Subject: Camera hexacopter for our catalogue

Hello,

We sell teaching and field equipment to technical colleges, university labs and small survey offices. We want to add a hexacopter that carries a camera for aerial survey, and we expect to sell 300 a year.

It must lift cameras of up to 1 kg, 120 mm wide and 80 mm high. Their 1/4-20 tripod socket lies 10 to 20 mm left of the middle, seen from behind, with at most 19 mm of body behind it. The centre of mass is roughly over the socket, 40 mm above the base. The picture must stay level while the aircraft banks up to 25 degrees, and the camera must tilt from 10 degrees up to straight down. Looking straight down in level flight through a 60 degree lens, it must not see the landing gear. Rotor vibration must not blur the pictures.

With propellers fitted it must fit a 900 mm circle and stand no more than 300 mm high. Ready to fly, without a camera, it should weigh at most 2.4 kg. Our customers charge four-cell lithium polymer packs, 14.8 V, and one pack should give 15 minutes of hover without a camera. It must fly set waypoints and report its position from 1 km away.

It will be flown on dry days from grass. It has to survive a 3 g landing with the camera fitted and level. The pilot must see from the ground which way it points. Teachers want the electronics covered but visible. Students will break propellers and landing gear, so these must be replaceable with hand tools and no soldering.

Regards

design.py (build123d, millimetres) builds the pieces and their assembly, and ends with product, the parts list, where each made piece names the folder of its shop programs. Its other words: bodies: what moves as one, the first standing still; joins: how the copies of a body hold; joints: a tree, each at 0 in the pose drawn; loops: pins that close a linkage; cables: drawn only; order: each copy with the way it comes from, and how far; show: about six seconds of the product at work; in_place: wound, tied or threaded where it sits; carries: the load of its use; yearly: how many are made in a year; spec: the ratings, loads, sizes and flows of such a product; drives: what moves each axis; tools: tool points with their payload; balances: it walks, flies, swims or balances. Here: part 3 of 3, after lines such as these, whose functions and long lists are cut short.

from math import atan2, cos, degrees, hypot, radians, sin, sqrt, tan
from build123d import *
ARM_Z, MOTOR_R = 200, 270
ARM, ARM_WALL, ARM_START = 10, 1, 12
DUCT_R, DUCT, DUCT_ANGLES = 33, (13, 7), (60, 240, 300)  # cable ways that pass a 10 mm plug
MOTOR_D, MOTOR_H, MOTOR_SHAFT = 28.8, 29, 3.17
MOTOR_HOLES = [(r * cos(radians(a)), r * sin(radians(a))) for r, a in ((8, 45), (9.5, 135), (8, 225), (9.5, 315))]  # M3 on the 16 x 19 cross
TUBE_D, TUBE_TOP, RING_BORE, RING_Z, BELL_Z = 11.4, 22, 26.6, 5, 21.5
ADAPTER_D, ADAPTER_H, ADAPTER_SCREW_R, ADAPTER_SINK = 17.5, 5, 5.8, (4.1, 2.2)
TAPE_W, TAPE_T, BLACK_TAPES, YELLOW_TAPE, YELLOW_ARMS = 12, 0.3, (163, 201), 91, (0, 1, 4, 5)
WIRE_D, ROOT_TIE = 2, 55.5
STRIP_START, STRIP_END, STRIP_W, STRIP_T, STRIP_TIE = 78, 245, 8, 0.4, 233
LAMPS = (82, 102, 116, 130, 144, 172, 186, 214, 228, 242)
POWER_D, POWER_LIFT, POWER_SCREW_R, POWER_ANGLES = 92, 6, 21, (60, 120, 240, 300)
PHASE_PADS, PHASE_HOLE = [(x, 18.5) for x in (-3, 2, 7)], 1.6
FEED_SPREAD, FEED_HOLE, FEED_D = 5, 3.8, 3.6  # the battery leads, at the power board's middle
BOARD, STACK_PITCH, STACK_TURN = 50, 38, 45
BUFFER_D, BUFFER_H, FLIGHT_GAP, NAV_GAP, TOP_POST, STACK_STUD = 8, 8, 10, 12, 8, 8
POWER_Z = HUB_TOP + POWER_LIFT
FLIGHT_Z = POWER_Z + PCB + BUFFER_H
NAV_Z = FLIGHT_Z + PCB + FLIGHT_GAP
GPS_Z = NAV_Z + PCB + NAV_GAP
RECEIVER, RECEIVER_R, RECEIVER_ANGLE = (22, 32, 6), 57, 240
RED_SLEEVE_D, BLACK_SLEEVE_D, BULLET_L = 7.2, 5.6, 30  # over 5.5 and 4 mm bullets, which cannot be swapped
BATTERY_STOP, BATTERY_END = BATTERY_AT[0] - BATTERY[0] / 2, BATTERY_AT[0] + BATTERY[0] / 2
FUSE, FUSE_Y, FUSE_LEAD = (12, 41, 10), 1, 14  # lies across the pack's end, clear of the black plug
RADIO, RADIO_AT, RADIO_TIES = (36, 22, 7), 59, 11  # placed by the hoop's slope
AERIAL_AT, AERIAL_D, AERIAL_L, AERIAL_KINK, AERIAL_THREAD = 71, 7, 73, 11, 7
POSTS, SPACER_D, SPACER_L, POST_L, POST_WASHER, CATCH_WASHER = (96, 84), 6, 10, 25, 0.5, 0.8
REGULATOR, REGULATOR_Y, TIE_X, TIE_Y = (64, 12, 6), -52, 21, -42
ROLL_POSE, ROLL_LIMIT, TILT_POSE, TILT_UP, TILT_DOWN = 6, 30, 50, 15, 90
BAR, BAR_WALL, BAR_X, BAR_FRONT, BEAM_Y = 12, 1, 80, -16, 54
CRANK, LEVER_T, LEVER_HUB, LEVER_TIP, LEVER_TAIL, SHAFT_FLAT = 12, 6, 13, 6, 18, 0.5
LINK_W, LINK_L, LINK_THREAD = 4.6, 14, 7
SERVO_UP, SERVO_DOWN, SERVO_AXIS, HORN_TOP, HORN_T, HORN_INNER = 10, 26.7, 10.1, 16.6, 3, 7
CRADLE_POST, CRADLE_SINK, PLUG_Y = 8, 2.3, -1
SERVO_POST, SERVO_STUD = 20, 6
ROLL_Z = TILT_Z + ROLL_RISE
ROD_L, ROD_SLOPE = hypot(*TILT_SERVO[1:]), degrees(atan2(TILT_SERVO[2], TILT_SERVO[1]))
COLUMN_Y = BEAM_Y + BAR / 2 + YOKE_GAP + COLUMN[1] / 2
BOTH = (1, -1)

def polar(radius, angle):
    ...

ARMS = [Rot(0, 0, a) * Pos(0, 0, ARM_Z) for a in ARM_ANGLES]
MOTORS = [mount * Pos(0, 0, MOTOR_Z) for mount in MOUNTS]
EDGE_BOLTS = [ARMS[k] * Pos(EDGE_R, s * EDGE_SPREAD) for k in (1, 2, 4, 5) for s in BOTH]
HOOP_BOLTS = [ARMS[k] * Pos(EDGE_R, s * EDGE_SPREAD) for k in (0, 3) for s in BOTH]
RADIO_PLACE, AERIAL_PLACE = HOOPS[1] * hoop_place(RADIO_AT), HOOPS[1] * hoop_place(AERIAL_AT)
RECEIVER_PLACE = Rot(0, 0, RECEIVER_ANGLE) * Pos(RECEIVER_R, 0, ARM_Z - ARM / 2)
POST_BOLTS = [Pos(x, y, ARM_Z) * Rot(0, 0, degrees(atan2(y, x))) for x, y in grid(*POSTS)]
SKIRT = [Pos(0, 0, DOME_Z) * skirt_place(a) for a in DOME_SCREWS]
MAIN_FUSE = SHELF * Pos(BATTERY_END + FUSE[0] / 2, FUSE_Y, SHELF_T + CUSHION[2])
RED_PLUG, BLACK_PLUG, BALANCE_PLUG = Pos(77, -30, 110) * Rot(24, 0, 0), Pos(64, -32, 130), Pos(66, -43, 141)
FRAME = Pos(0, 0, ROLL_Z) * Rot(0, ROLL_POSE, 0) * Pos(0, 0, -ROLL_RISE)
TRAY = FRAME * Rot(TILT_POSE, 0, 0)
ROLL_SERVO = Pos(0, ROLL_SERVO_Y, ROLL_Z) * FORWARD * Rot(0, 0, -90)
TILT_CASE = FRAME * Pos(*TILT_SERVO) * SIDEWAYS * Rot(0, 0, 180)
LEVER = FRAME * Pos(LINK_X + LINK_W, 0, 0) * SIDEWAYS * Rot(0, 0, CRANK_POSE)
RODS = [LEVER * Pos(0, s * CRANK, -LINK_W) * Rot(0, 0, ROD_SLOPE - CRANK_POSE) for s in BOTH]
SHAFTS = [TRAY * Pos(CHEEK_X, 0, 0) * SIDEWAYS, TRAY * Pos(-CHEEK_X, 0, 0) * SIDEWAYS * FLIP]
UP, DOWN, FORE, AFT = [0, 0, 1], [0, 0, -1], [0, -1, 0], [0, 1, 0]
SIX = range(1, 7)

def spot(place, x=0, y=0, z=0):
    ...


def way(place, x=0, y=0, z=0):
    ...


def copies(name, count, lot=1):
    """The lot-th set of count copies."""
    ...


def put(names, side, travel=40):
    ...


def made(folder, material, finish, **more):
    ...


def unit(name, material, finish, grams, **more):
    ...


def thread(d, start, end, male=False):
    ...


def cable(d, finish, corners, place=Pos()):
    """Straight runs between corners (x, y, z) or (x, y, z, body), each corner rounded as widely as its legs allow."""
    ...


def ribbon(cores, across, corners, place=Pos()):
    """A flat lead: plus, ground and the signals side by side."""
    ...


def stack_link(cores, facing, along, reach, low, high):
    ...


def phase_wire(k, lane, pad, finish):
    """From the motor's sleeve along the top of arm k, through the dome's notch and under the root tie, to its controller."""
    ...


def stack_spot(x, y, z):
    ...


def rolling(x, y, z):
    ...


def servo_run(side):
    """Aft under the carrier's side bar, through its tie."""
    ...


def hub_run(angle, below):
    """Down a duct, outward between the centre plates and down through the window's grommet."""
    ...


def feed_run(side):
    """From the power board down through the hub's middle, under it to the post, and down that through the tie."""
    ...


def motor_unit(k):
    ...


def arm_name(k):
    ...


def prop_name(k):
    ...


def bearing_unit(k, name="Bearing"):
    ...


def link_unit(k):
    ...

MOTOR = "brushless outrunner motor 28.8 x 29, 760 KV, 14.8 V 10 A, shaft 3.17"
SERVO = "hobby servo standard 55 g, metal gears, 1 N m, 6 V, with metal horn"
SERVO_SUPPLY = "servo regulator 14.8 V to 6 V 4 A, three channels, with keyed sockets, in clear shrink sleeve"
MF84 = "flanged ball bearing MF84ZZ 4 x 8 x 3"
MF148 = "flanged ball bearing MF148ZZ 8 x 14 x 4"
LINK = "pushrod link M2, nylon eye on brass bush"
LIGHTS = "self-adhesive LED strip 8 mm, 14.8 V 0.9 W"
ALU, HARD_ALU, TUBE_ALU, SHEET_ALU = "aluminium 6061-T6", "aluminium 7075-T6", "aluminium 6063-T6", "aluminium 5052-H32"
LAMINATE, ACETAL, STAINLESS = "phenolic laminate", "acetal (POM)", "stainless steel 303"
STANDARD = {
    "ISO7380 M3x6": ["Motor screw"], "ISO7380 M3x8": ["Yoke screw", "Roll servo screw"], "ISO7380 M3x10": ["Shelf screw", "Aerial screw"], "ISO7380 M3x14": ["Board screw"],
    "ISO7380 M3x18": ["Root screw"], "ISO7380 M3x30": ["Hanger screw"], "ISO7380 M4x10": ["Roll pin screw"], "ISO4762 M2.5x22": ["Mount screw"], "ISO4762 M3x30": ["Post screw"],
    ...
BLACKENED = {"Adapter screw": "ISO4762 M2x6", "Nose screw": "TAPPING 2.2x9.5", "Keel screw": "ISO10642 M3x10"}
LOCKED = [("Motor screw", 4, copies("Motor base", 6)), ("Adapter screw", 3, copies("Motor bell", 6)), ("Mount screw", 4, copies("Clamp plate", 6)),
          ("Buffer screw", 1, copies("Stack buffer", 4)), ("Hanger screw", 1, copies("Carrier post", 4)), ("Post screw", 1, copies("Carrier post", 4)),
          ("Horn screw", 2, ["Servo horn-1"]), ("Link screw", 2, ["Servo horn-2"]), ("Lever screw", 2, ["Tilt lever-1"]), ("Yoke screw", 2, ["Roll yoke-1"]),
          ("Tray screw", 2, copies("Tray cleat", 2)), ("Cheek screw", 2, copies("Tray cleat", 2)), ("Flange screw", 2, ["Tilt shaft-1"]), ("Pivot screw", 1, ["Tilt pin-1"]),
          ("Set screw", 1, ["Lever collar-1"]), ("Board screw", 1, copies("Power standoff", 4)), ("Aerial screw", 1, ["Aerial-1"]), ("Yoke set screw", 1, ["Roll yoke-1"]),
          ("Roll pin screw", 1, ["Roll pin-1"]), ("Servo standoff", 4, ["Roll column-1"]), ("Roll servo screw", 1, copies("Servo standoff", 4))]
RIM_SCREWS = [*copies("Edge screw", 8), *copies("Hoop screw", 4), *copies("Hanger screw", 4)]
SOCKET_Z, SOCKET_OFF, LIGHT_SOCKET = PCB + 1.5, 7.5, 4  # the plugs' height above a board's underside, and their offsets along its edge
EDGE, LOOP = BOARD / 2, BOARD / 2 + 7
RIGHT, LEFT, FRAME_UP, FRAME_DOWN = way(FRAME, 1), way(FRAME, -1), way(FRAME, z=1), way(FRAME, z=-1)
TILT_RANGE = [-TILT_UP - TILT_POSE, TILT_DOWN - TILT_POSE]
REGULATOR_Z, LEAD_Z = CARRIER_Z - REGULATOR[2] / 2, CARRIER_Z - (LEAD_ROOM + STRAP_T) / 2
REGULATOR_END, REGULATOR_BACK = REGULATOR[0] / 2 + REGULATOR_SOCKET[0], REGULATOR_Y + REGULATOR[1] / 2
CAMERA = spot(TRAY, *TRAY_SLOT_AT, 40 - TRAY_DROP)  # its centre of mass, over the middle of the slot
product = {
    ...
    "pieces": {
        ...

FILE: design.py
        "Prop adapter": made("prop_adapter", HARD_ALU, "black anodised"),
        "Prop washer": made("prop_washer", ALU, "black anodised"),
        "Propeller CCW": made("propeller_ccw", "PA6-GF30", "#aaa69a plastic"),
        "Propeller CW": made("propeller_cw", "PA6-GF30", "#aaa69a plastic"),
        "Power board": made("power_board", "FR4", "black plastic"),
        "Motor controller": made("motor_controller", "FR4", "black plastic"),
        "Flight board": made("flight_board", "FR4", "green plastic"),
        "Navigation board": made("navigation_board", "FR4", "black plastic"),
        "Compass board": made("compass_board", "FR4", "red plastic"),
        "GPS board": made("gps_board", "FR4", "black plastic"),
        "GPS shield": made("gps_shield", SHEET_ALU, "black paint"),
        "Dome": made("dome", "PETG", "clear"),
        "Dome block": made("dome_block", ACETAL, "grey plastic"),
        "Battery cushion": made("battery_cushion", "foam", "black foam"),
        "Battery shelf": made("battery_shelf", SHEET_ALU, "black anodised"),
        "Upper isolator": made("isolator", "silicone", "black rubber"),
        "Lower isolator": made("isolator", "silicone", "black rubber"),
        "Post sleeve": made("post_sleeve", "brass C360", "brass"),
        "Carrier": made("carrier", LAMINATE, "black plastic"),
        "Nose bracket": made("nose_bracket", "PA12", "black plastic"),
        "Keel": made("keel", SHEET_ALU, "black anodised"),
        "Roll column": made("roll_column", TUBE_ALU, "black anodised"),
        "Roll pin": made("roll_pin", HARD_ALU, "aluminium"),
        "Roll spacer": made("roll_spacer", TUBE_ALU, "aluminium"),
        "Roll yoke": made("roll_yoke", ALU, "black anodised"),
        "Cross tube": made("cross_tube", TUBE_ALU, "aluminium"),
        "Side tube": made("side_tube", TUBE_ALU, "aluminium"),
        "Gusset": made("gusset", LAMINATE, "#63381a plastic"),
        "Servo cradle": made("servo_cradle", "PA12", "#2a2a2c plastic"),
        "Tray": made("tray", LAMINATE, "#b3ab52 plastic"),
        "Tray cheek": made("tray_cheek", LAMINATE, "#a89c50 plastic"),
        "Tray cleat": made("tray_cleat", ALU, "aluminium"),
        "Tilt shaft": made("tilt_shaft", STAINLESS, "stainless steel"),
        "Tilt pin": made("tilt_pin", STAINLESS, "stainless steel"),
        "Tilt lever": made("tilt_lever", "PA6", "white plastic"),
        "Lever collar": made("lever_collar", "free-cutting steel 11SMnPb30", "blackened steel"),

        "Motor base": unit(MOTOR, "aluminium", "black anodised", 6.5, threads=[thread(3, (x, y, 0), (x, y, 4)) for x, y in MOTOR_HOLES]),
        "Motor stator": unit(MOTOR, "silicon steel", "steel", 12),
        "Motor winding": unit(MOTOR, "copper", "copper", 11),
        "Motor bearing": unit(MOTOR, "bearing steel", "steel", 1.3),
        "Motor lead": unit(MOTOR, "copper wire in shrink sleeve", "black plastic", 2),
        "Motor shaft": unit(MOTOR, "hardened steel", "steel", 2),
        "Motor bell": unit(MOTOR, "aluminium", "black anodised", 4.5, threads=[thread(2, (*polar(ADAPTER_SCREW_R, a), MOTOR_H), (*polar(ADAPTER_SCREW_R, a), 24.5)) for a in (0, 120, 240)]),
        "Motor flux ring": unit(MOTOR, "steel", "black paint", 11),
        "Motor magnets": unit(MOTOR, "neodymium", "nickel", 8),
        "Servo case": unit(SERVO, "pa6, glass-filled", "black plastic", 53.8),
        "Servo horn": unit(SERVO, "aluminium", "black anodised", 4,
                           threads=[thread(2, (0, s * r, HORN_TOP), (0, s * r, HORN_TOP - HORN_T)) for r in (HORN_INNER, CRANK) for s in BOTH]),
        "Bearing inner ring": unit(MF84, "bearing steel", "steel", 0.2),
        "Bearing outer ring": unit(MF84, "bearing steel", "steel", 0.5),
        "Roll bearing inner ring": unit(MF148, "bearing steel", "steel", 0.7),
        "Roll bearing outer ring": unit(MF148, "bearing steel", "steel", 1.6),
        "Link eye": unit(LINK, "nylon", "white plastic", 0.2, threads=[thread(2, (LINK_L, 0, LINK_W / 2), (LINK_L - LINK_THREAD - 1, 0, LINK_W / 2))]),
        "Link bush": unit(LINK, "brass", "brass", 0.4),
        "Battery": unit("lithium polymer pack 4S 14.8 V 4500 mAh 30C, with balance lead", "lithium polymer", "black plastic", 440),
        "Main fuse": unit("strip fuse 70 A 32 V DC, opens within 1 s at 350 A, soldered into the pack's red lead, in shrink sleeve", "zinc alloy in plastic", "red plastic", 10),
        "Battery strap": unit("hook-and-loop strap 10 x 250", "fabric", "black fabric", 2, flexible=True),
        "Red plug": unit("bullet plug and socket 5.5 mm 100 A, red sleeve", "brass", "red plastic", 6),
        "Black plug": unit("bullet plug and socket 4 mm 60 A, black sleeve", "brass", "black plastic", 4),
        "Balance plug": unit("JST XH plug, 5 pole", "nylon", "white plastic", 0.5),
        "Shutter plug": unit("angled camera shutter plug on its lead", "pvc", "black plastic", 4),
        "Receiver": unit("2.4 GHz control receiver 5 V with sum signal", "pcb in shrink sleeve", "grey plastic", 6),
        "Telemetry radio": unit("2.4 GHz telemetry radio 5 V 1 W on adapter board, in clear shrink sleeve", "pcb in clear shrink sleeve", "green plastic", 9),  # the board shows through
        "Aerial": unit("2.4 GHz rod aerial with tapped M3 foot", "rubber on brass", "black plastic", 7, threads=[thread(3, (0, 0, 0), (0, 0, AERIAL_THREAD))]),
        "Patch antenna": unit("ceramic GPS patch antenna 20 x 20 x 4", "ceramic", "#dcb490 plastic", 6),
        "Servo regulator": unit(SERVO_SUPPLY, "pcb in clear shrink sleeve", "green plastic", 9),
        "Regulator socket": unit(SERVO_SUPPLY, "nylon", "white plastic", 0.2),
        "Light strip": unit(LIGHTS, "polyimide", "#8a4520 plastic", 1.5),
        "Strip LED": unit(LIGHTS, "plastic", "white plastic", 0.05),
        "Controller header": unit("pin header 1x10, 2.54 mm pitch, 3 A a pin", "brass in nylon", "black plastic", 0.7),
        **{f"{name} header": unit("pin header 1x4, 2.54 mm pitch", "brass in nylon", "black plastic", 0.3) for name in ("Compass", "Address")},
        "Black tape": unit("PVC tape 12 mm, black", "pvc", "black plastic", 0.2, flexible=True),
        "Yellow tape": unit("PVC tape 12 mm, yellow", "pvc", "yellow plastic", 0.2, flexible=True),
        **{f"{name} tie": unit("cable tie 2.5 x 100, black nylon", "pa66", "black plastic", 0.3, flexible=True) for name in ("Radio", "Strip", "Lead", "Relief", "Root")},
        "Grommet": unit("rubber grommet for a 18 mm hole, 18 x 14, 1.5 mm panel", "rubber", "black rubber", 1.56, flexible=True),
        "Regulator tie": unit("cable tie 2.5 x 100, natural nylon", "pa66", "white plastic", 0.3, flexible=True),
        "Stack buffer": unit("rubber buffer mount 8 x 8 M3, stud 8 mm and tapped hole", "rubber on steel", "black rubber", 1.4,
                             threads=[thread(3, (0, 0, 0), (0, 0, 4)), thread(3, (0, 0, BUFFER_H), (0, 0, BUFFER_H + STACK_STUD), True)]),
        **{name: unit(f"male-female hexagon standoff M3 x {high} + {STACK_STUD}, nylon", "nylon", "black plastic", 0.3,
                      threads=[thread(3, (0, 0, 0), (0, 0, STACK_STUD)), thread(3, (0, 0, high), (0, 0, high + STACK_STUD), True)])
           for name, high in (("Lower stack spacer", FLIGHT_GAP), ("Upper stack spacer", NAV_GAP))},
        **{name: unit(f"hexagon standoff M3 x {high}, female-female, {material}", material, finish, grams, threads=[thread(3, (0, 0, 0), (0, 0, high))])
           for name, high, material, finish, grams in (("Power standoff", POWER_LIFT, "aluminium", "aluminium", 0.3), ("Carrier post", POST_L, "nylon", "white plastic", 0.6),
                                                       ("Top spacer", TOP_POST, "nylon", "black plastic", 0.2))},
        "Post spacer": unit("aluminium round spacer M3 x 10, plain, outside 6", "aluminium", "black anodised", 0.55),
        "Catch washer": unit("large or penny washer ISO7093 M3, 9 x 0.8, zinc steel", "mild steel", "zinc steel", 0.35),
        "Nose spacer": unit("round spacer M3 x 15, bore 3.2, outside 6, nylon", "nylon", "white plastic", 0.35),
        "Dome washer": unit("large nylon washer M3, 9 x 0.8", "nylon", "light grey plastic", 0.05),
        "Servo standoff": unit(f"male-female hexagon standoff M3 x {SERVO_POST} + {SERVO_STUD}, aluminium", "aluminium", "black anodised", 1.4,
                               threads=[thread(3, (0, 0, 0), (0, 0, SERVO_STUD)), thread(3, (0, 0, SERVO_POST), (0, 0, SERVO_POST + SERVO_STUD), True)]),
        "Column rivet": unit("blind rivet 3.2 x 6, dome, aluminium, grip 1.5 to 3.5", "aluminium AlMg3.5", "aluminium", 0.34, set=True),
        "Roll pin washer": unit("large or penny washer ISO7093 M4, 12 x 1, zinc steel", "mild steel", "zinc steel", 0.77),
        "Nylon screw": unit("nylon pan head screw M2.5 x 20", "nylon", "white plastic", 0.15, threads=[thread(2.5, (0, 0, 0), (0, 0, -20), True)]),
        "Pivot screw": unit("nylon pan head screw M4 x 6", "nylon", "white plastic", 0.2, threads=[thread(4, (0, 0, 0), (0, 0, -6), True)]),
        **{name: {"bought": size, "finish": "blackened steel"} for name, size in BLACKENED.items()},
        **{name: {"bought": size, "finish": "zinc steel"} for size, names in STANDARD.items() for name in names},
    },
    "bodies": {
        "airframe": ["Centre plate-1"],
        **{f"rotor {k}": [*[f"{name}-{k}" for name in ("Motor shaft", "Motor bell", "Motor flux ring", "Motor magnets", "Prop adapter", "Prop washer", "Prop nut")],
                          prop_name(k), *copies("Adapter screw", 3, k)] for k in SIX},
        "roll frame": ["Roll yoke-1", "Servo horn-1", "Cross tube-1", "Servo cradle-1", "Servo case-2", "Shutter plug-1", *copies("Horn screw", 2),
                       "Roll pin-1", "Roll spacer-1", "Yoke set screw-1", "Roll pin washer-1", "Roll pin screw-1", *copies("Roll bearing inner ring", 2),
                       *copies("Side tube", 2), *copies("Gusset", 4), *copies("Gusset screw", 8), *copies("Gusset nut", 12), *copies("Tilt servo screw", 4),
                       *copies("Yoke screw", 2), *copies("Nylon screw", 2), *copies("Cradle screw", 2), *copies("Bearing outer ring", 4)],
        "tray": ["Tray-1", "Tilt shaft-1", "Tilt pin-1", "Tilt lever-1", "Lever collar-1", "Set screw-1", *copies("Tray cheek", 2), *copies("Tray cleat", 2), *copies("Tray screw", 4),
                 *copies("Cheek screw", 4), *copies("Flange screw", 2), "Pivot screw-1", *copies("Bearing inner ring", 4), "Link bush-1", "Link bush-3", *copies("Lever screw", 2), "Pin clip-1"],
        "tilt horn": ["Servo horn-2", "Link bush-2", "Link bush-4", *copies("Link screw", 2)],
        **{f"pushrod {k}": [f"Pushrod-{k}", *copies("Link eye", 2, k), *copies("Jam nut", 2, k)] for k in (1, 2)},
    },
    "joins": [
        *[[f"{name} header-{k}", board, "solder"] for name in ("Controller", "Address") for k in SIX for board in ("Power board-1", f"Motor controller-{k}")],
        ["Compass header-1", "Navigation board-1", "solder"], ["Compass header-1", "Compass board-1", "solder"], ["Patch antenna-1", "GPS board-1", "solder"],
        ["Receiver-1", "Centre plate-1", "glue"], ["Light strip-1", "Front arm-1", "glue"],  # adhesive backs
        ["Shutter plug-1", "Gusset-1", "glue"],  # parked on a hook-and-loop pad until a camera is fitted
        *[[name, tapped, "glue"] for screw, count, pieces in LOCKED for k, tapped in enumerate(pieces, 1)
          for name in copies(screw, count, k)],  # threadlocker that a driver undoes, in a grade for plastics where it meets them
        *[[name, arm_name(k), "press"] for k in range(6) for name in copies("Root bush", 2, k + 1)],
        ["Lever collar-1", "Tilt lever-1", "press"], *[[f"Lead tie-{k}", "Carrier-1", "tie"] for k in (1, 2)],
        *[[name, "Light strip-1", "solder"] for name in copies("Strip LED", len(LAMPS))],
        *[[f"Battery cushion-{k}", "Battery shelf-1", "glue"] for k in (1, 2)],
        ["Main fuse-1", "Battery-1", "glue"],
        *[[f"Battery strap-{k}", other, "tie"] for k in (1, 2) for other in ("Battery-1", "Carrier-1")],
        *[[f"Radio tie-{k}", other, "tie"] for k in (1, 2) for other in ("Telemetry radio-1", "Hoop-2")],
        ["Strip tie-1", "Front arm-1", "tie"], ["Relief tie-1", "Carrier post-1", "tie"], *[[name, "Centre plate-1", "tie"] for name in copies("Root tie", 6)],
        *[[f"Regulator tie-{k}", other, "tie"] for k in (1, 2) for other in ("Servo regulator-1", "Carrier-1")],
        *[[name, arm_name(k), "glue"] for k in range(6) for name in copies("Black tape", 2, k + 1)],
        *[[name, arm_name(k), "glue"] for k, name in zip(YELLOW_ARMS, copies("Yellow tape", 4))],
        *[[f"Bearing outer ring-{k + 1}", seat, "press"] for k, seat in enumerate(("Side tube-1", "Side tube-1", "Side tube-2", "Side tube-2"))],
        *[[name, "Roll column-1", "press"] for name in copies("Roll bearing outer ring", 2)],
    ],
    "joints": [
        *[{"name": f"rotor {k}", "type": "hinge", "on": "airframe", "moves": f"rotor {k}", "at": spot(MOTORS[k - 1], z=TUBE_TOP / 2), "axis": UP if k % 2 else DOWN} for k in SIX],
        {"name": "camera roll", "type": "hinge", "on": "airframe", "moves": "roll frame", "at": [0, COLUMN_Y, ROLL_Z], "axis": [0, 1, 0],
         "range": [-ROLL_LIMIT - ROLL_POSE, ROLL_LIMIT - ROLL_POSE]},  # in flight; standing on its skids, 15 degrees each way
        {"name": "camera tilt", "type": "hinge", "on": "roll frame", "moves": "tilt horn", "at": spot(TILT_CASE, z=SERVO_UP), "axis": RIGHT, "range": TILT_RANGE},
        {"name": "tray pivot", "type": "hinge", "on": "roll frame", "moves": "tray", "at": spot(FRAME), "axis": RIGHT},
        *[{"name": f"pushrod {k}", "type": "hinge", "on": "tilt horn", "moves": f"pushrod {k}", "at": spot(RODS[k - 1], ROD_L, 0, LINK_W / 2), "axis": RIGHT} for k in (1, 2)],
    ],
    "loops": [{"between": [f"pushrod {k}", "tray"], "at": spot(RODS[k - 1], z=LINK_W / 2), "axis": RIGHT} for k in (1, 2)],
    "drives": [
        # the speed is the bare motor's; with its propeller it reaches 7200 rpm and 8 N at 10 A
        # 10 A is allowed for a minute, and only in the propeller's wash; hovering takes 2.8 A
        *[{"joint": f"rotor {k}", "by": [f"Motor stator-{k}", f"Motor magnets-{k}"], "rated": 0.11, "peak": 0.13, "speed": 11250 * 6} for k in SIX],
        *[{"joint": joint, "by": [f"Servo case-{k}", f"Servo horn-{k}"], "rated": 0.33, "peak": 1, "speed": 350} for k, joint in ((1, "camera roll"), (2, "camera tilt"))],
    ],
    "tools": [{"on": "Tray-1", "at": CAMERA, "payload_kg": 1}],
    "carries": [{"on": ["Tray-1"], "newtons": 10}],
    "balances": True,
    # 14.8 V, 63 A peak: battery, 70 A main fuse on its end, bullet plugs of two sizes (the isolator), 4 mm2 leads, power board; from there
    #   10 A through a 12 A fuse and a header each to motor controllers 1 to 6, and by three 0.75 mm2 phase wires to their motors (sensorless, no brakes);
    #     each controller holds its current to 10 A by a shunt, reads its number from the address header, and drops off the bus when it has no supply;
    #   0.5 A through a 2 A fuse, with the two-wire motor bus, by a flat lead to the flight board;
    #   2.2 A through a 3 A fuse of its own, by the same lead, to the servo regulator and, behind a further 0.25 A fuse, the light strip (60 mA).
    # 5 V, 1 A: the flight board's converter; its processor and buzzer, the receiver, the navigation board, GPS board and telemetry radio, each by a flat lead.
    # 3.3 V: regulators on the flight, navigation and GPS boards; gyroscopes, accelerometers, barometer, compass (by its header), memory card, GPS module.
    # 6 V, 4 A: the servo regulator; roll and tilt servos (2 A stalled, each with its own potentiometer) and the shutter lead.
    # The pack has no protection board: the flight board measures its voltage and sounds the buzzer, and it is charged outside by its balance lead.
    # Stop: a stick gesture or loss of signal sets all six controllers to zero over the bus; pulling the bullet plugs cuts every drive.
    "cables": [
        *[phase_wire(k, lane * (WIRE_D + 0.05), pad, finish) for k in range(6) for lane, pad, finish in zip((1, 0, -1), PHASE_PADS, ("blue plastic", "black plastic", "grey plastic"))],
        cable(FEED_D, "red plastic", [*feed_run(1), (72, 54, 152), (100, 30, 146), (102, -26, 144), (102, -27, 97), spot(RED_PLUG, z=-15), spot(RED_PLUG)]),  # plugged in
        cable(FEED_D, "black plastic", [*feed_run(-1), (76, 36, 150), (88, 12, 144), (88, -16, 140), (84, -16, 116), spot(BLACK_PLUG, z=-14), spot(BLACK_PLUG)]),
        cable(FEED_D, "red plastic", [spot(RED_PLUG, z=BULLET_L), spot(RED_PLUG, z=BULLET_L + 22), *[spot(MAIN_FUSE, FUSE[0] / 2 + x, FUSE_LEAD, FUSE[2] / 2) for x in (15, 0)]]),
        cable(FEED_D, "black plastic", [spot(BLACK_PLUG, z=BULLET_L), spot(BLACK_PLUG, z=BULLET_L + 18), (82, -2, 176), (BATTERY_END, -2, 176)]),
        cable(2, "white plastic", [spot(BALANCE_PLUG, z=1), spot(BALANCE_PLUG, z=16), (72, -36, 166), (70, -22, 168), (BATTERY_END, -22, 168)]),
        *stack_link(6, 0, -SOCKET_OFF, LOOP, POWER_Z + SOCKET_Z, FLIGHT_Z + SOCKET_Z),  # power board to flight board
        *stack_link(6, 90, 0, LOOP, FLIGHT_Z + SOCKET_Z, NAV_Z + SOCKET_Z),  # to navigation board
        *stack_link(4, 0, -SOCKET_OFF, LOOP - 2.5, NAV_Z + SOCKET_Z, GPS_Z - 1.5),  # to GPS board
        *ribbon(3, polar(1, STACK_TURN - 90), [stack_spot(-EDGE, -SOCKET_OFF, FLIGHT_Z + SOCKET_Z), (*polar(DUCT_R, 240), FLIGHT_Z + SOCKET_Z),
                                   (*polar(DUCT_R, 240), ARM_Z - 2), spot(RECEIVER_PLACE, -RECEIVER[0] / 2, 0, 3)]),  # receiver
        *ribbon(4, polar(1, 135), [stack_spot(EDGE, SOCKET_OFF, NAV_Z + SOCKET_Z), (*polar(DUCT_R, 60), NAV_Z + SOCKET_Z), *hub_run(60, 186),
                                   (38, 56, 186), spot(RADIO_PLACE, -38, 0, 6), spot(RADIO_PLACE, -RADIO[0] / 2 + 0.5, 0, 4.5)]),  # telemetry radio
        cable(1.2, "orange plastic", [spot(RADIO_PLACE, RADIO[0] / 2, 0, 2), spot(RADIO_PLACE, 30, 0, 3), spot(AERIAL_PLACE, -4.5, 0, 3)]),  # its aerial, coaxial
        *ribbon(5, polar(1, STACK_TURN), [stack_spot(-SOCKET_OFF, -EDGE, FLIGHT_Z + SOCKET_Z), (*polar(DUCT_R, 300), FLIGHT_Z + SOCKET_Z), *hub_run(300, 176),
                                          (42, -62, 156), (44, -62, REGULATOR_Z), (42, REGULATOR_Y, REGULATOR_Z), (REGULATOR_END, REGULATOR_Y, REGULATOR_Z)]),  # servo regulator
        *ribbon(2, (0.6, 0.4, 0.7), [stack_spot(LIGHT_SOCKET, -EDGE, FLIGHT_Z + SOCKET_Z), stack_spot(LIGHT_SOCKET, -LOOP - 1.5, FLIGHT_Z + SOCKET_Z),
                                     (*polar(DUCT_R, 308), FLIGHT_Z - 2), (*polar(DUCT_R, 308), ARM_Z - 3), (11, -36, ARM_Z - 3),
                                     (12, -50, ARM_Z), (12, -72, ARM_Z), (ARM / 2 + 1, -STRIP_START - 1, ARM_Z - 2)]),  # lights
        *ribbon(3, (0.7, 0, 0.7), [(-REGULATOR_END, REGULATOR_Y, REGULATOR_Z), (-41, REGULATOR_Y, REGULATOR_Z), (-39, -34, LEAD_Z), *servo_run(-1), (-17, 70, 122),
                                   *[spot(ROLL_SERVO, x, y, 4 - SERVO_DOWN) for x, y in ((-30, -14), (SERVO_AXIS + 9, -14), (SERVO_AXIS + 9, 0), (SERVO_AXIS, 0))]]),  # roll servo
        *ribbon(3, (0.7, 0, 0.7), [(25.5, REGULATOR_BACK, REGULATOR_Z), (25.5, -34, LEAD_Z), *servo_run(1), (22, 54, LEAD_Z - 2), (20, 54, 92), rolling(34, BEAM_Y, 30),
                                   *[(*spot(TILT_CASE, SERVO_AXIS + x, y, z - SERVO_DOWN), "roll frame")
                                     for x, y, z in ((1, 5, -9), (2.5, 1, 2), (0, 0, 4))]]),  # tilt servo, round its inboard end and behind the camera's swing
        cable(3, "black plastic", [(30, REGULATOR_BACK, REGULATOR_Z), (30, -37, LEAD_Z), (53, -24, LEAD_Z), (53, 33, LEAD_Z),
                                   (100, 38, 136), (156, 20, 72), rolling(112, PLUG_Y, 19), rolling(BAR_X + 5.5, PLUG_Y, 19)]),  # shutter lead, over the linkage
        cable(1, "orange plastic", [spot(RECEIVER_PLACE, RECEIVER[0] / 2 - 4, -RECEIVER[1] / 2, 3), spot(ARMS[1], 68, 11, -1), spot(ARMS[1], 84, 7, 0),
                                    spot(ARMS[1], 99, 7, 0), spot(ARMS[1], 99, 8, -40)]),  # the receiver's aerials
        cable(1, "orange plastic", [spot(RECEIVER_PLACE, *at) for at in ((-4, 0, RECEIVER[2]), (-4, 0, 14.5), (16, 9, 15), (8, -13, 26))]),
    ],
    "order": [
        {"put": ["Centre plate-1"]}, put(copies("Grommet", 3), DOWN, 10), put("Receiver-1", UP),
        *[step for k in SIX for step in (
            {"group": f"arm {k}", "steps": [{"put": [arm_name(k - 1)]}, put(copies("Root bush", 2, k), DOWN, 15)]},
            put(f"@arm {k}", UP), put(copies("Root screw", 2, k), DOWN))],
        {"group": "upper plate", "steps": [{"put": ["Centre plate-2"]}, put(copies("Power standoff", 4), UP), put(copies("Board screw", 4), DOWN),
                                           put(copies("Dome block", 3), DOWN), put(copies("Block screw", 3), UP)]},
        put("@upper plate", UP), put(copies("Root nut", 12), UP),
        *[step for k, (screw, at) in enumerate(zip(RIM_SCREWS, EDGE_BOLTS + HOOP_BOLTS + POST_BOLTS), 1) for step in (put(f"Hub bush-{k}", way(at, 1), 20), put(screw, UP))],
        put(copies("Edge nut", 8), DOWN),
        put(copies("Post spacer", 4), DOWN), put(copies("Carrier post", 4), DOWN),
        put(copies("Hoop", 2), DOWN), put(copies("Hoop nut", 4), DOWN),
        *[step for k, s in ((1, 1), (2, -1)) for step in (put(f"Skid-{k}", [s, 0, 0]), put(copies("Skid screw", 2, k), [s, 0, 0]), put(copies("Skid nut", 2, k), [-s, 0, 0]))],

        put(copies("Damper pad", 12)[0::2], UP), put(copies("Damper pad", 12)[1::2], DOWN), put(copies("Mount sleeve", 24), UP),
        *[step for k in SIX for step in (
            {"group": f"drive {k}", "steps": [{"put": motor_unit(k)}, put(f"Motor plate-{k}", DOWN), put(copies("Motor screw", 4, k), DOWN),
                                              put(f"Prop adapter-{k}", UP), put(copies("Adapter screw", 3, k), UP)]},
            put(f"@drive {k}", UP))],
        put(copies("Clamp plate", 6), DOWN), put(copies("Mount screw", 24), UP, 60),

        {"group": "power", "steps": [{"put": ["Power board-1"]}, put([*copies("Controller header", 6), *copies("Address header", 6)], UP), put(copies("Motor controller", 6), UP),
                                     put(copies("Stack buffer", 4), UP), put(copies("Buffer screw", 4), DOWN)]},
        put("@power", UP), put(copies("Board nut", 4), UP),  # the battery leads are soldered to it on the bench, and pass down through the hub
        {"put": ["Relief tie-1", *copies("Root tie", 6)], "in_place": "tied"},
        put("Flight board-1", UP), put(copies("Lower stack spacer", 4), UP),
        {"group": "navigation", "steps": [{"put": ["Navigation board-1"]}, put("Compass header-1", UP), put("Compass board-1", UP)]},
        put("@navigation", UP), put(copies("Upper stack spacer", 4), UP),
        {"group": "GPS", "steps": [{"put": ["GPS board-1"]}, put("Patch antenna-1", UP)]},
        put("@GPS", UP), put("GPS shield-1", UP), put(copies("Top spacer", 4), UP),
        put(["Light strip-1", *copies("Strip LED", len(LAMPS))], [1, 0, 0], 15),
        {"put": [*copies("Black tape", 12), *copies("Yellow tape", 4)], "in_place": "wound"}, {"put": ["Strip tie-1"], "in_place": "tied"},
        put("Aerial-1", way(AERIAL_PLACE, z=1), 20), put("Aerial screw-1", way(AERIAL_PLACE, z=-1), 20),
        put("Telemetry radio-1", way(RADIO_PLACE, z=1), 15), {"put": copies("Radio tie", 2), "in_place": "tied"},

        {"group": "camera frame", "steps": [
            {"put": ["Tray-1"]}, put(copies("Tray cleat", 2), way(TRAY, z=-1)), put(copies("Tray screw", 4), way(TRAY, z=1)),
            *[step for k, shaft, screws, out, back, outboard, inboard in ((1, "Tilt shaft-1", copies("Flange screw", 2), RIGHT, LEFT, 1, 2),
                                                                          (2, "Tilt pin-1", "Pivot screw-1", LEFT, RIGHT, 4, 3)) for step in (
                {"group": f"cheek {k}", "steps": [{"put": [f"Tray cheek-{k}"]}, put(shaft, out), put(screws, back)]},
                put(f"@cheek {k}", out), put(copies("Cheek screw", 2, k), out),
                {"group": f"side {k}", "steps": [{"put": [f"Side tube-{k}"]}, put(bearing_unit(outboard), out), put(bearing_unit(inboard), back)]},
                put(f"@side {k}", out))],
            put("Pin clip-1", way(SHAFTS[1], -1), 10),
            {"group": "beam", "steps": [{"put": ["Roll yoke-1"]}, put("Cross tube-1", FRAME_DOWN), put(copies("Yoke screw", 2), FRAME_DOWN)]},
            put("@beam", AFT), put(["Gusset-1", "Gusset-4"], FRAME_UP), put(["Gusset-2", "Gusset-3"], FRAME_DOWN), put("Servo cradle-1", FRAME_UP),
            put([*copies("Gusset screw", 8), *copies("Nylon screw", 2), *copies("Cradle screw", 2)], FRAME_UP), put(copies("Gusset nut", 12), FRAME_DOWN),
            put(["Servo case-2", "Servo horn-2"], FRAME_UP), put(copies("Tilt servo screw", 4), LEFT),
            {"group": "linkage", "steps": [{"put": ["Tilt lever-1"]}, put("Lever collar-1", RIGHT), *[step for k in (1, 2) for step in (
                {"group": f"link {k}", "steps": [{"put": [f"Pushrod-{k}"]}, *[
                    put(names, way(RODS[0], s)) for end, s in ((2 * k - 1, -1), (2 * k, 1)) for names in (f"Jam nut-{end}", link_unit(end))]]},
                put(f"@link {k}", LEFT), put(f"Lever screw-{k}", LEFT))]]},
            put("@linkage", RIGHT), put("Set screw-1", way(LEVER, 1), 12), put(copies("Link screw", 2), RIGHT)]},
        {"group": "camera mount", "steps": [
            {"put": ["Carrier-1"]}, put(["Servo regulator-1", *copies("Regulator socket", 2)], DOWN), {"put": copies("Regulator tie", 2), "in_place": "tied"},
            put("Nose bracket-1", DOWN), put(copies("Nose screw", 2), UP), put("Nose spacer-1", DOWN), put("Nose bolt-1", [1, 0, 0]), put("Nose nut-1", [-1, 0, 0]),
            {"group": "column", "steps": [{"put": ["Roll column-1"]}, put(bearing_unit(1, "Roll bearing"), FORE), put(bearing_unit(2, "Roll bearing"), AFT),
                                          put(copies("Servo standoff", 4), AFT), put("Keel-1", UP),
                                          put(copies("Column rivet", 2), [1, 0, 0]), put(copies("Column rivet", 2, 2), [-1, 0, 0])]},
            put("@column", DOWN), put(copies("Keel screw", 4), UP), put(copies("Keel nut", 4), DOWN),
            put("Battery shelf-1", UP), put(copies("Shelf screw", 2), UP), put(copies("Shelf nut", 2), DOWN), put(copies("Battery cushion", 2), UP),
            {"put": copies("Battery strap", 2), "in_place": "threaded"},
            {"group": "roll drive", "steps": [{"put": ["Servo case-1", "Servo horn-1"]}, put("Roll pin-1", FORE), put(copies("Horn screw", 2), FORE, 60)]},
            put("@roll drive", AFT, 60), put(copies("Roll servo screw", 4), AFT),  # the pin centres the servo before these are tightened
            put("Roll spacer-1", FORE), put("@camera frame", FORE), put("Roll pin washer-1", FORE, 12), put("Roll pin screw-1", FORE, 12),
            put("Yoke set screw-1", FRAME_UP, 12),  # last, so that the end screw backs the wall under the flat
            {"put": copies("Lead tie", 2), "in_place": "tied"}]},
        put(copies("Post washer", 4), DOWN), put(copies("Post sleeve", 4), DOWN), put(copies("Upper isolator", 4), DOWN),
        put("@camera mount", DOWN, 150), put(copies("Lower isolator", 4), DOWN, 15), put(copies("Catch washer", 4), DOWN, 15), put(copies("Post screw", 4), DOWN, 32),
        {"group": "pack", "steps": [{"put": ["Battery-1"]}, put("Main fuse-1", [1, 0, 0])]},
        put("@pack", [1, 0, 0], 150),
        put(["Red plug-1", "Black plug-1", "Balance plug-1"], [1, 0, 0]), put("Shutter plug-1", FRAME_UP, 20),

        put([prop_name(k) for k in SIX], UP), put(copies("Prop washer", 6), UP), put(copies("Prop nut", 6), UP),
        put("Dome-1", UP, 80),
        *[put(f"Dome {part}-{k + 1}", way(at, z=1), 20) for k, at in enumerate(SKIRT) for part in ("washer", "screw")],
    ],
    "show": [{"move": {**{f"rotor {k}": 360 * turns for k in SIX}, "camera roll": roll - ROLL_POSE, "camera tilt": tilt - TILT_POSE}, "seconds": 1.2, "steady": True}
             for turns, roll, tilt in ((1, 0, 0), (4, -15, -10), (8, 15, 40), (12, 0, TILT_DOWN), (15, ROLL_POSE, TILT_POSE))],
    "spec": {"grams": 1900,
             "loads": [{"on": "Tray-1", "newtons": 30, "way": DOWN, "at": CAMERA},  # the camera in a 3 g landing
                       {"on": "Motor plate-1", "newtons": 8, "way": UP, "at": spot(MOTORS[0])}],  # full thrust
             "volts": 14.8, "watts": 250, "run_hours": 0.25},  # in hover, without a camera
}
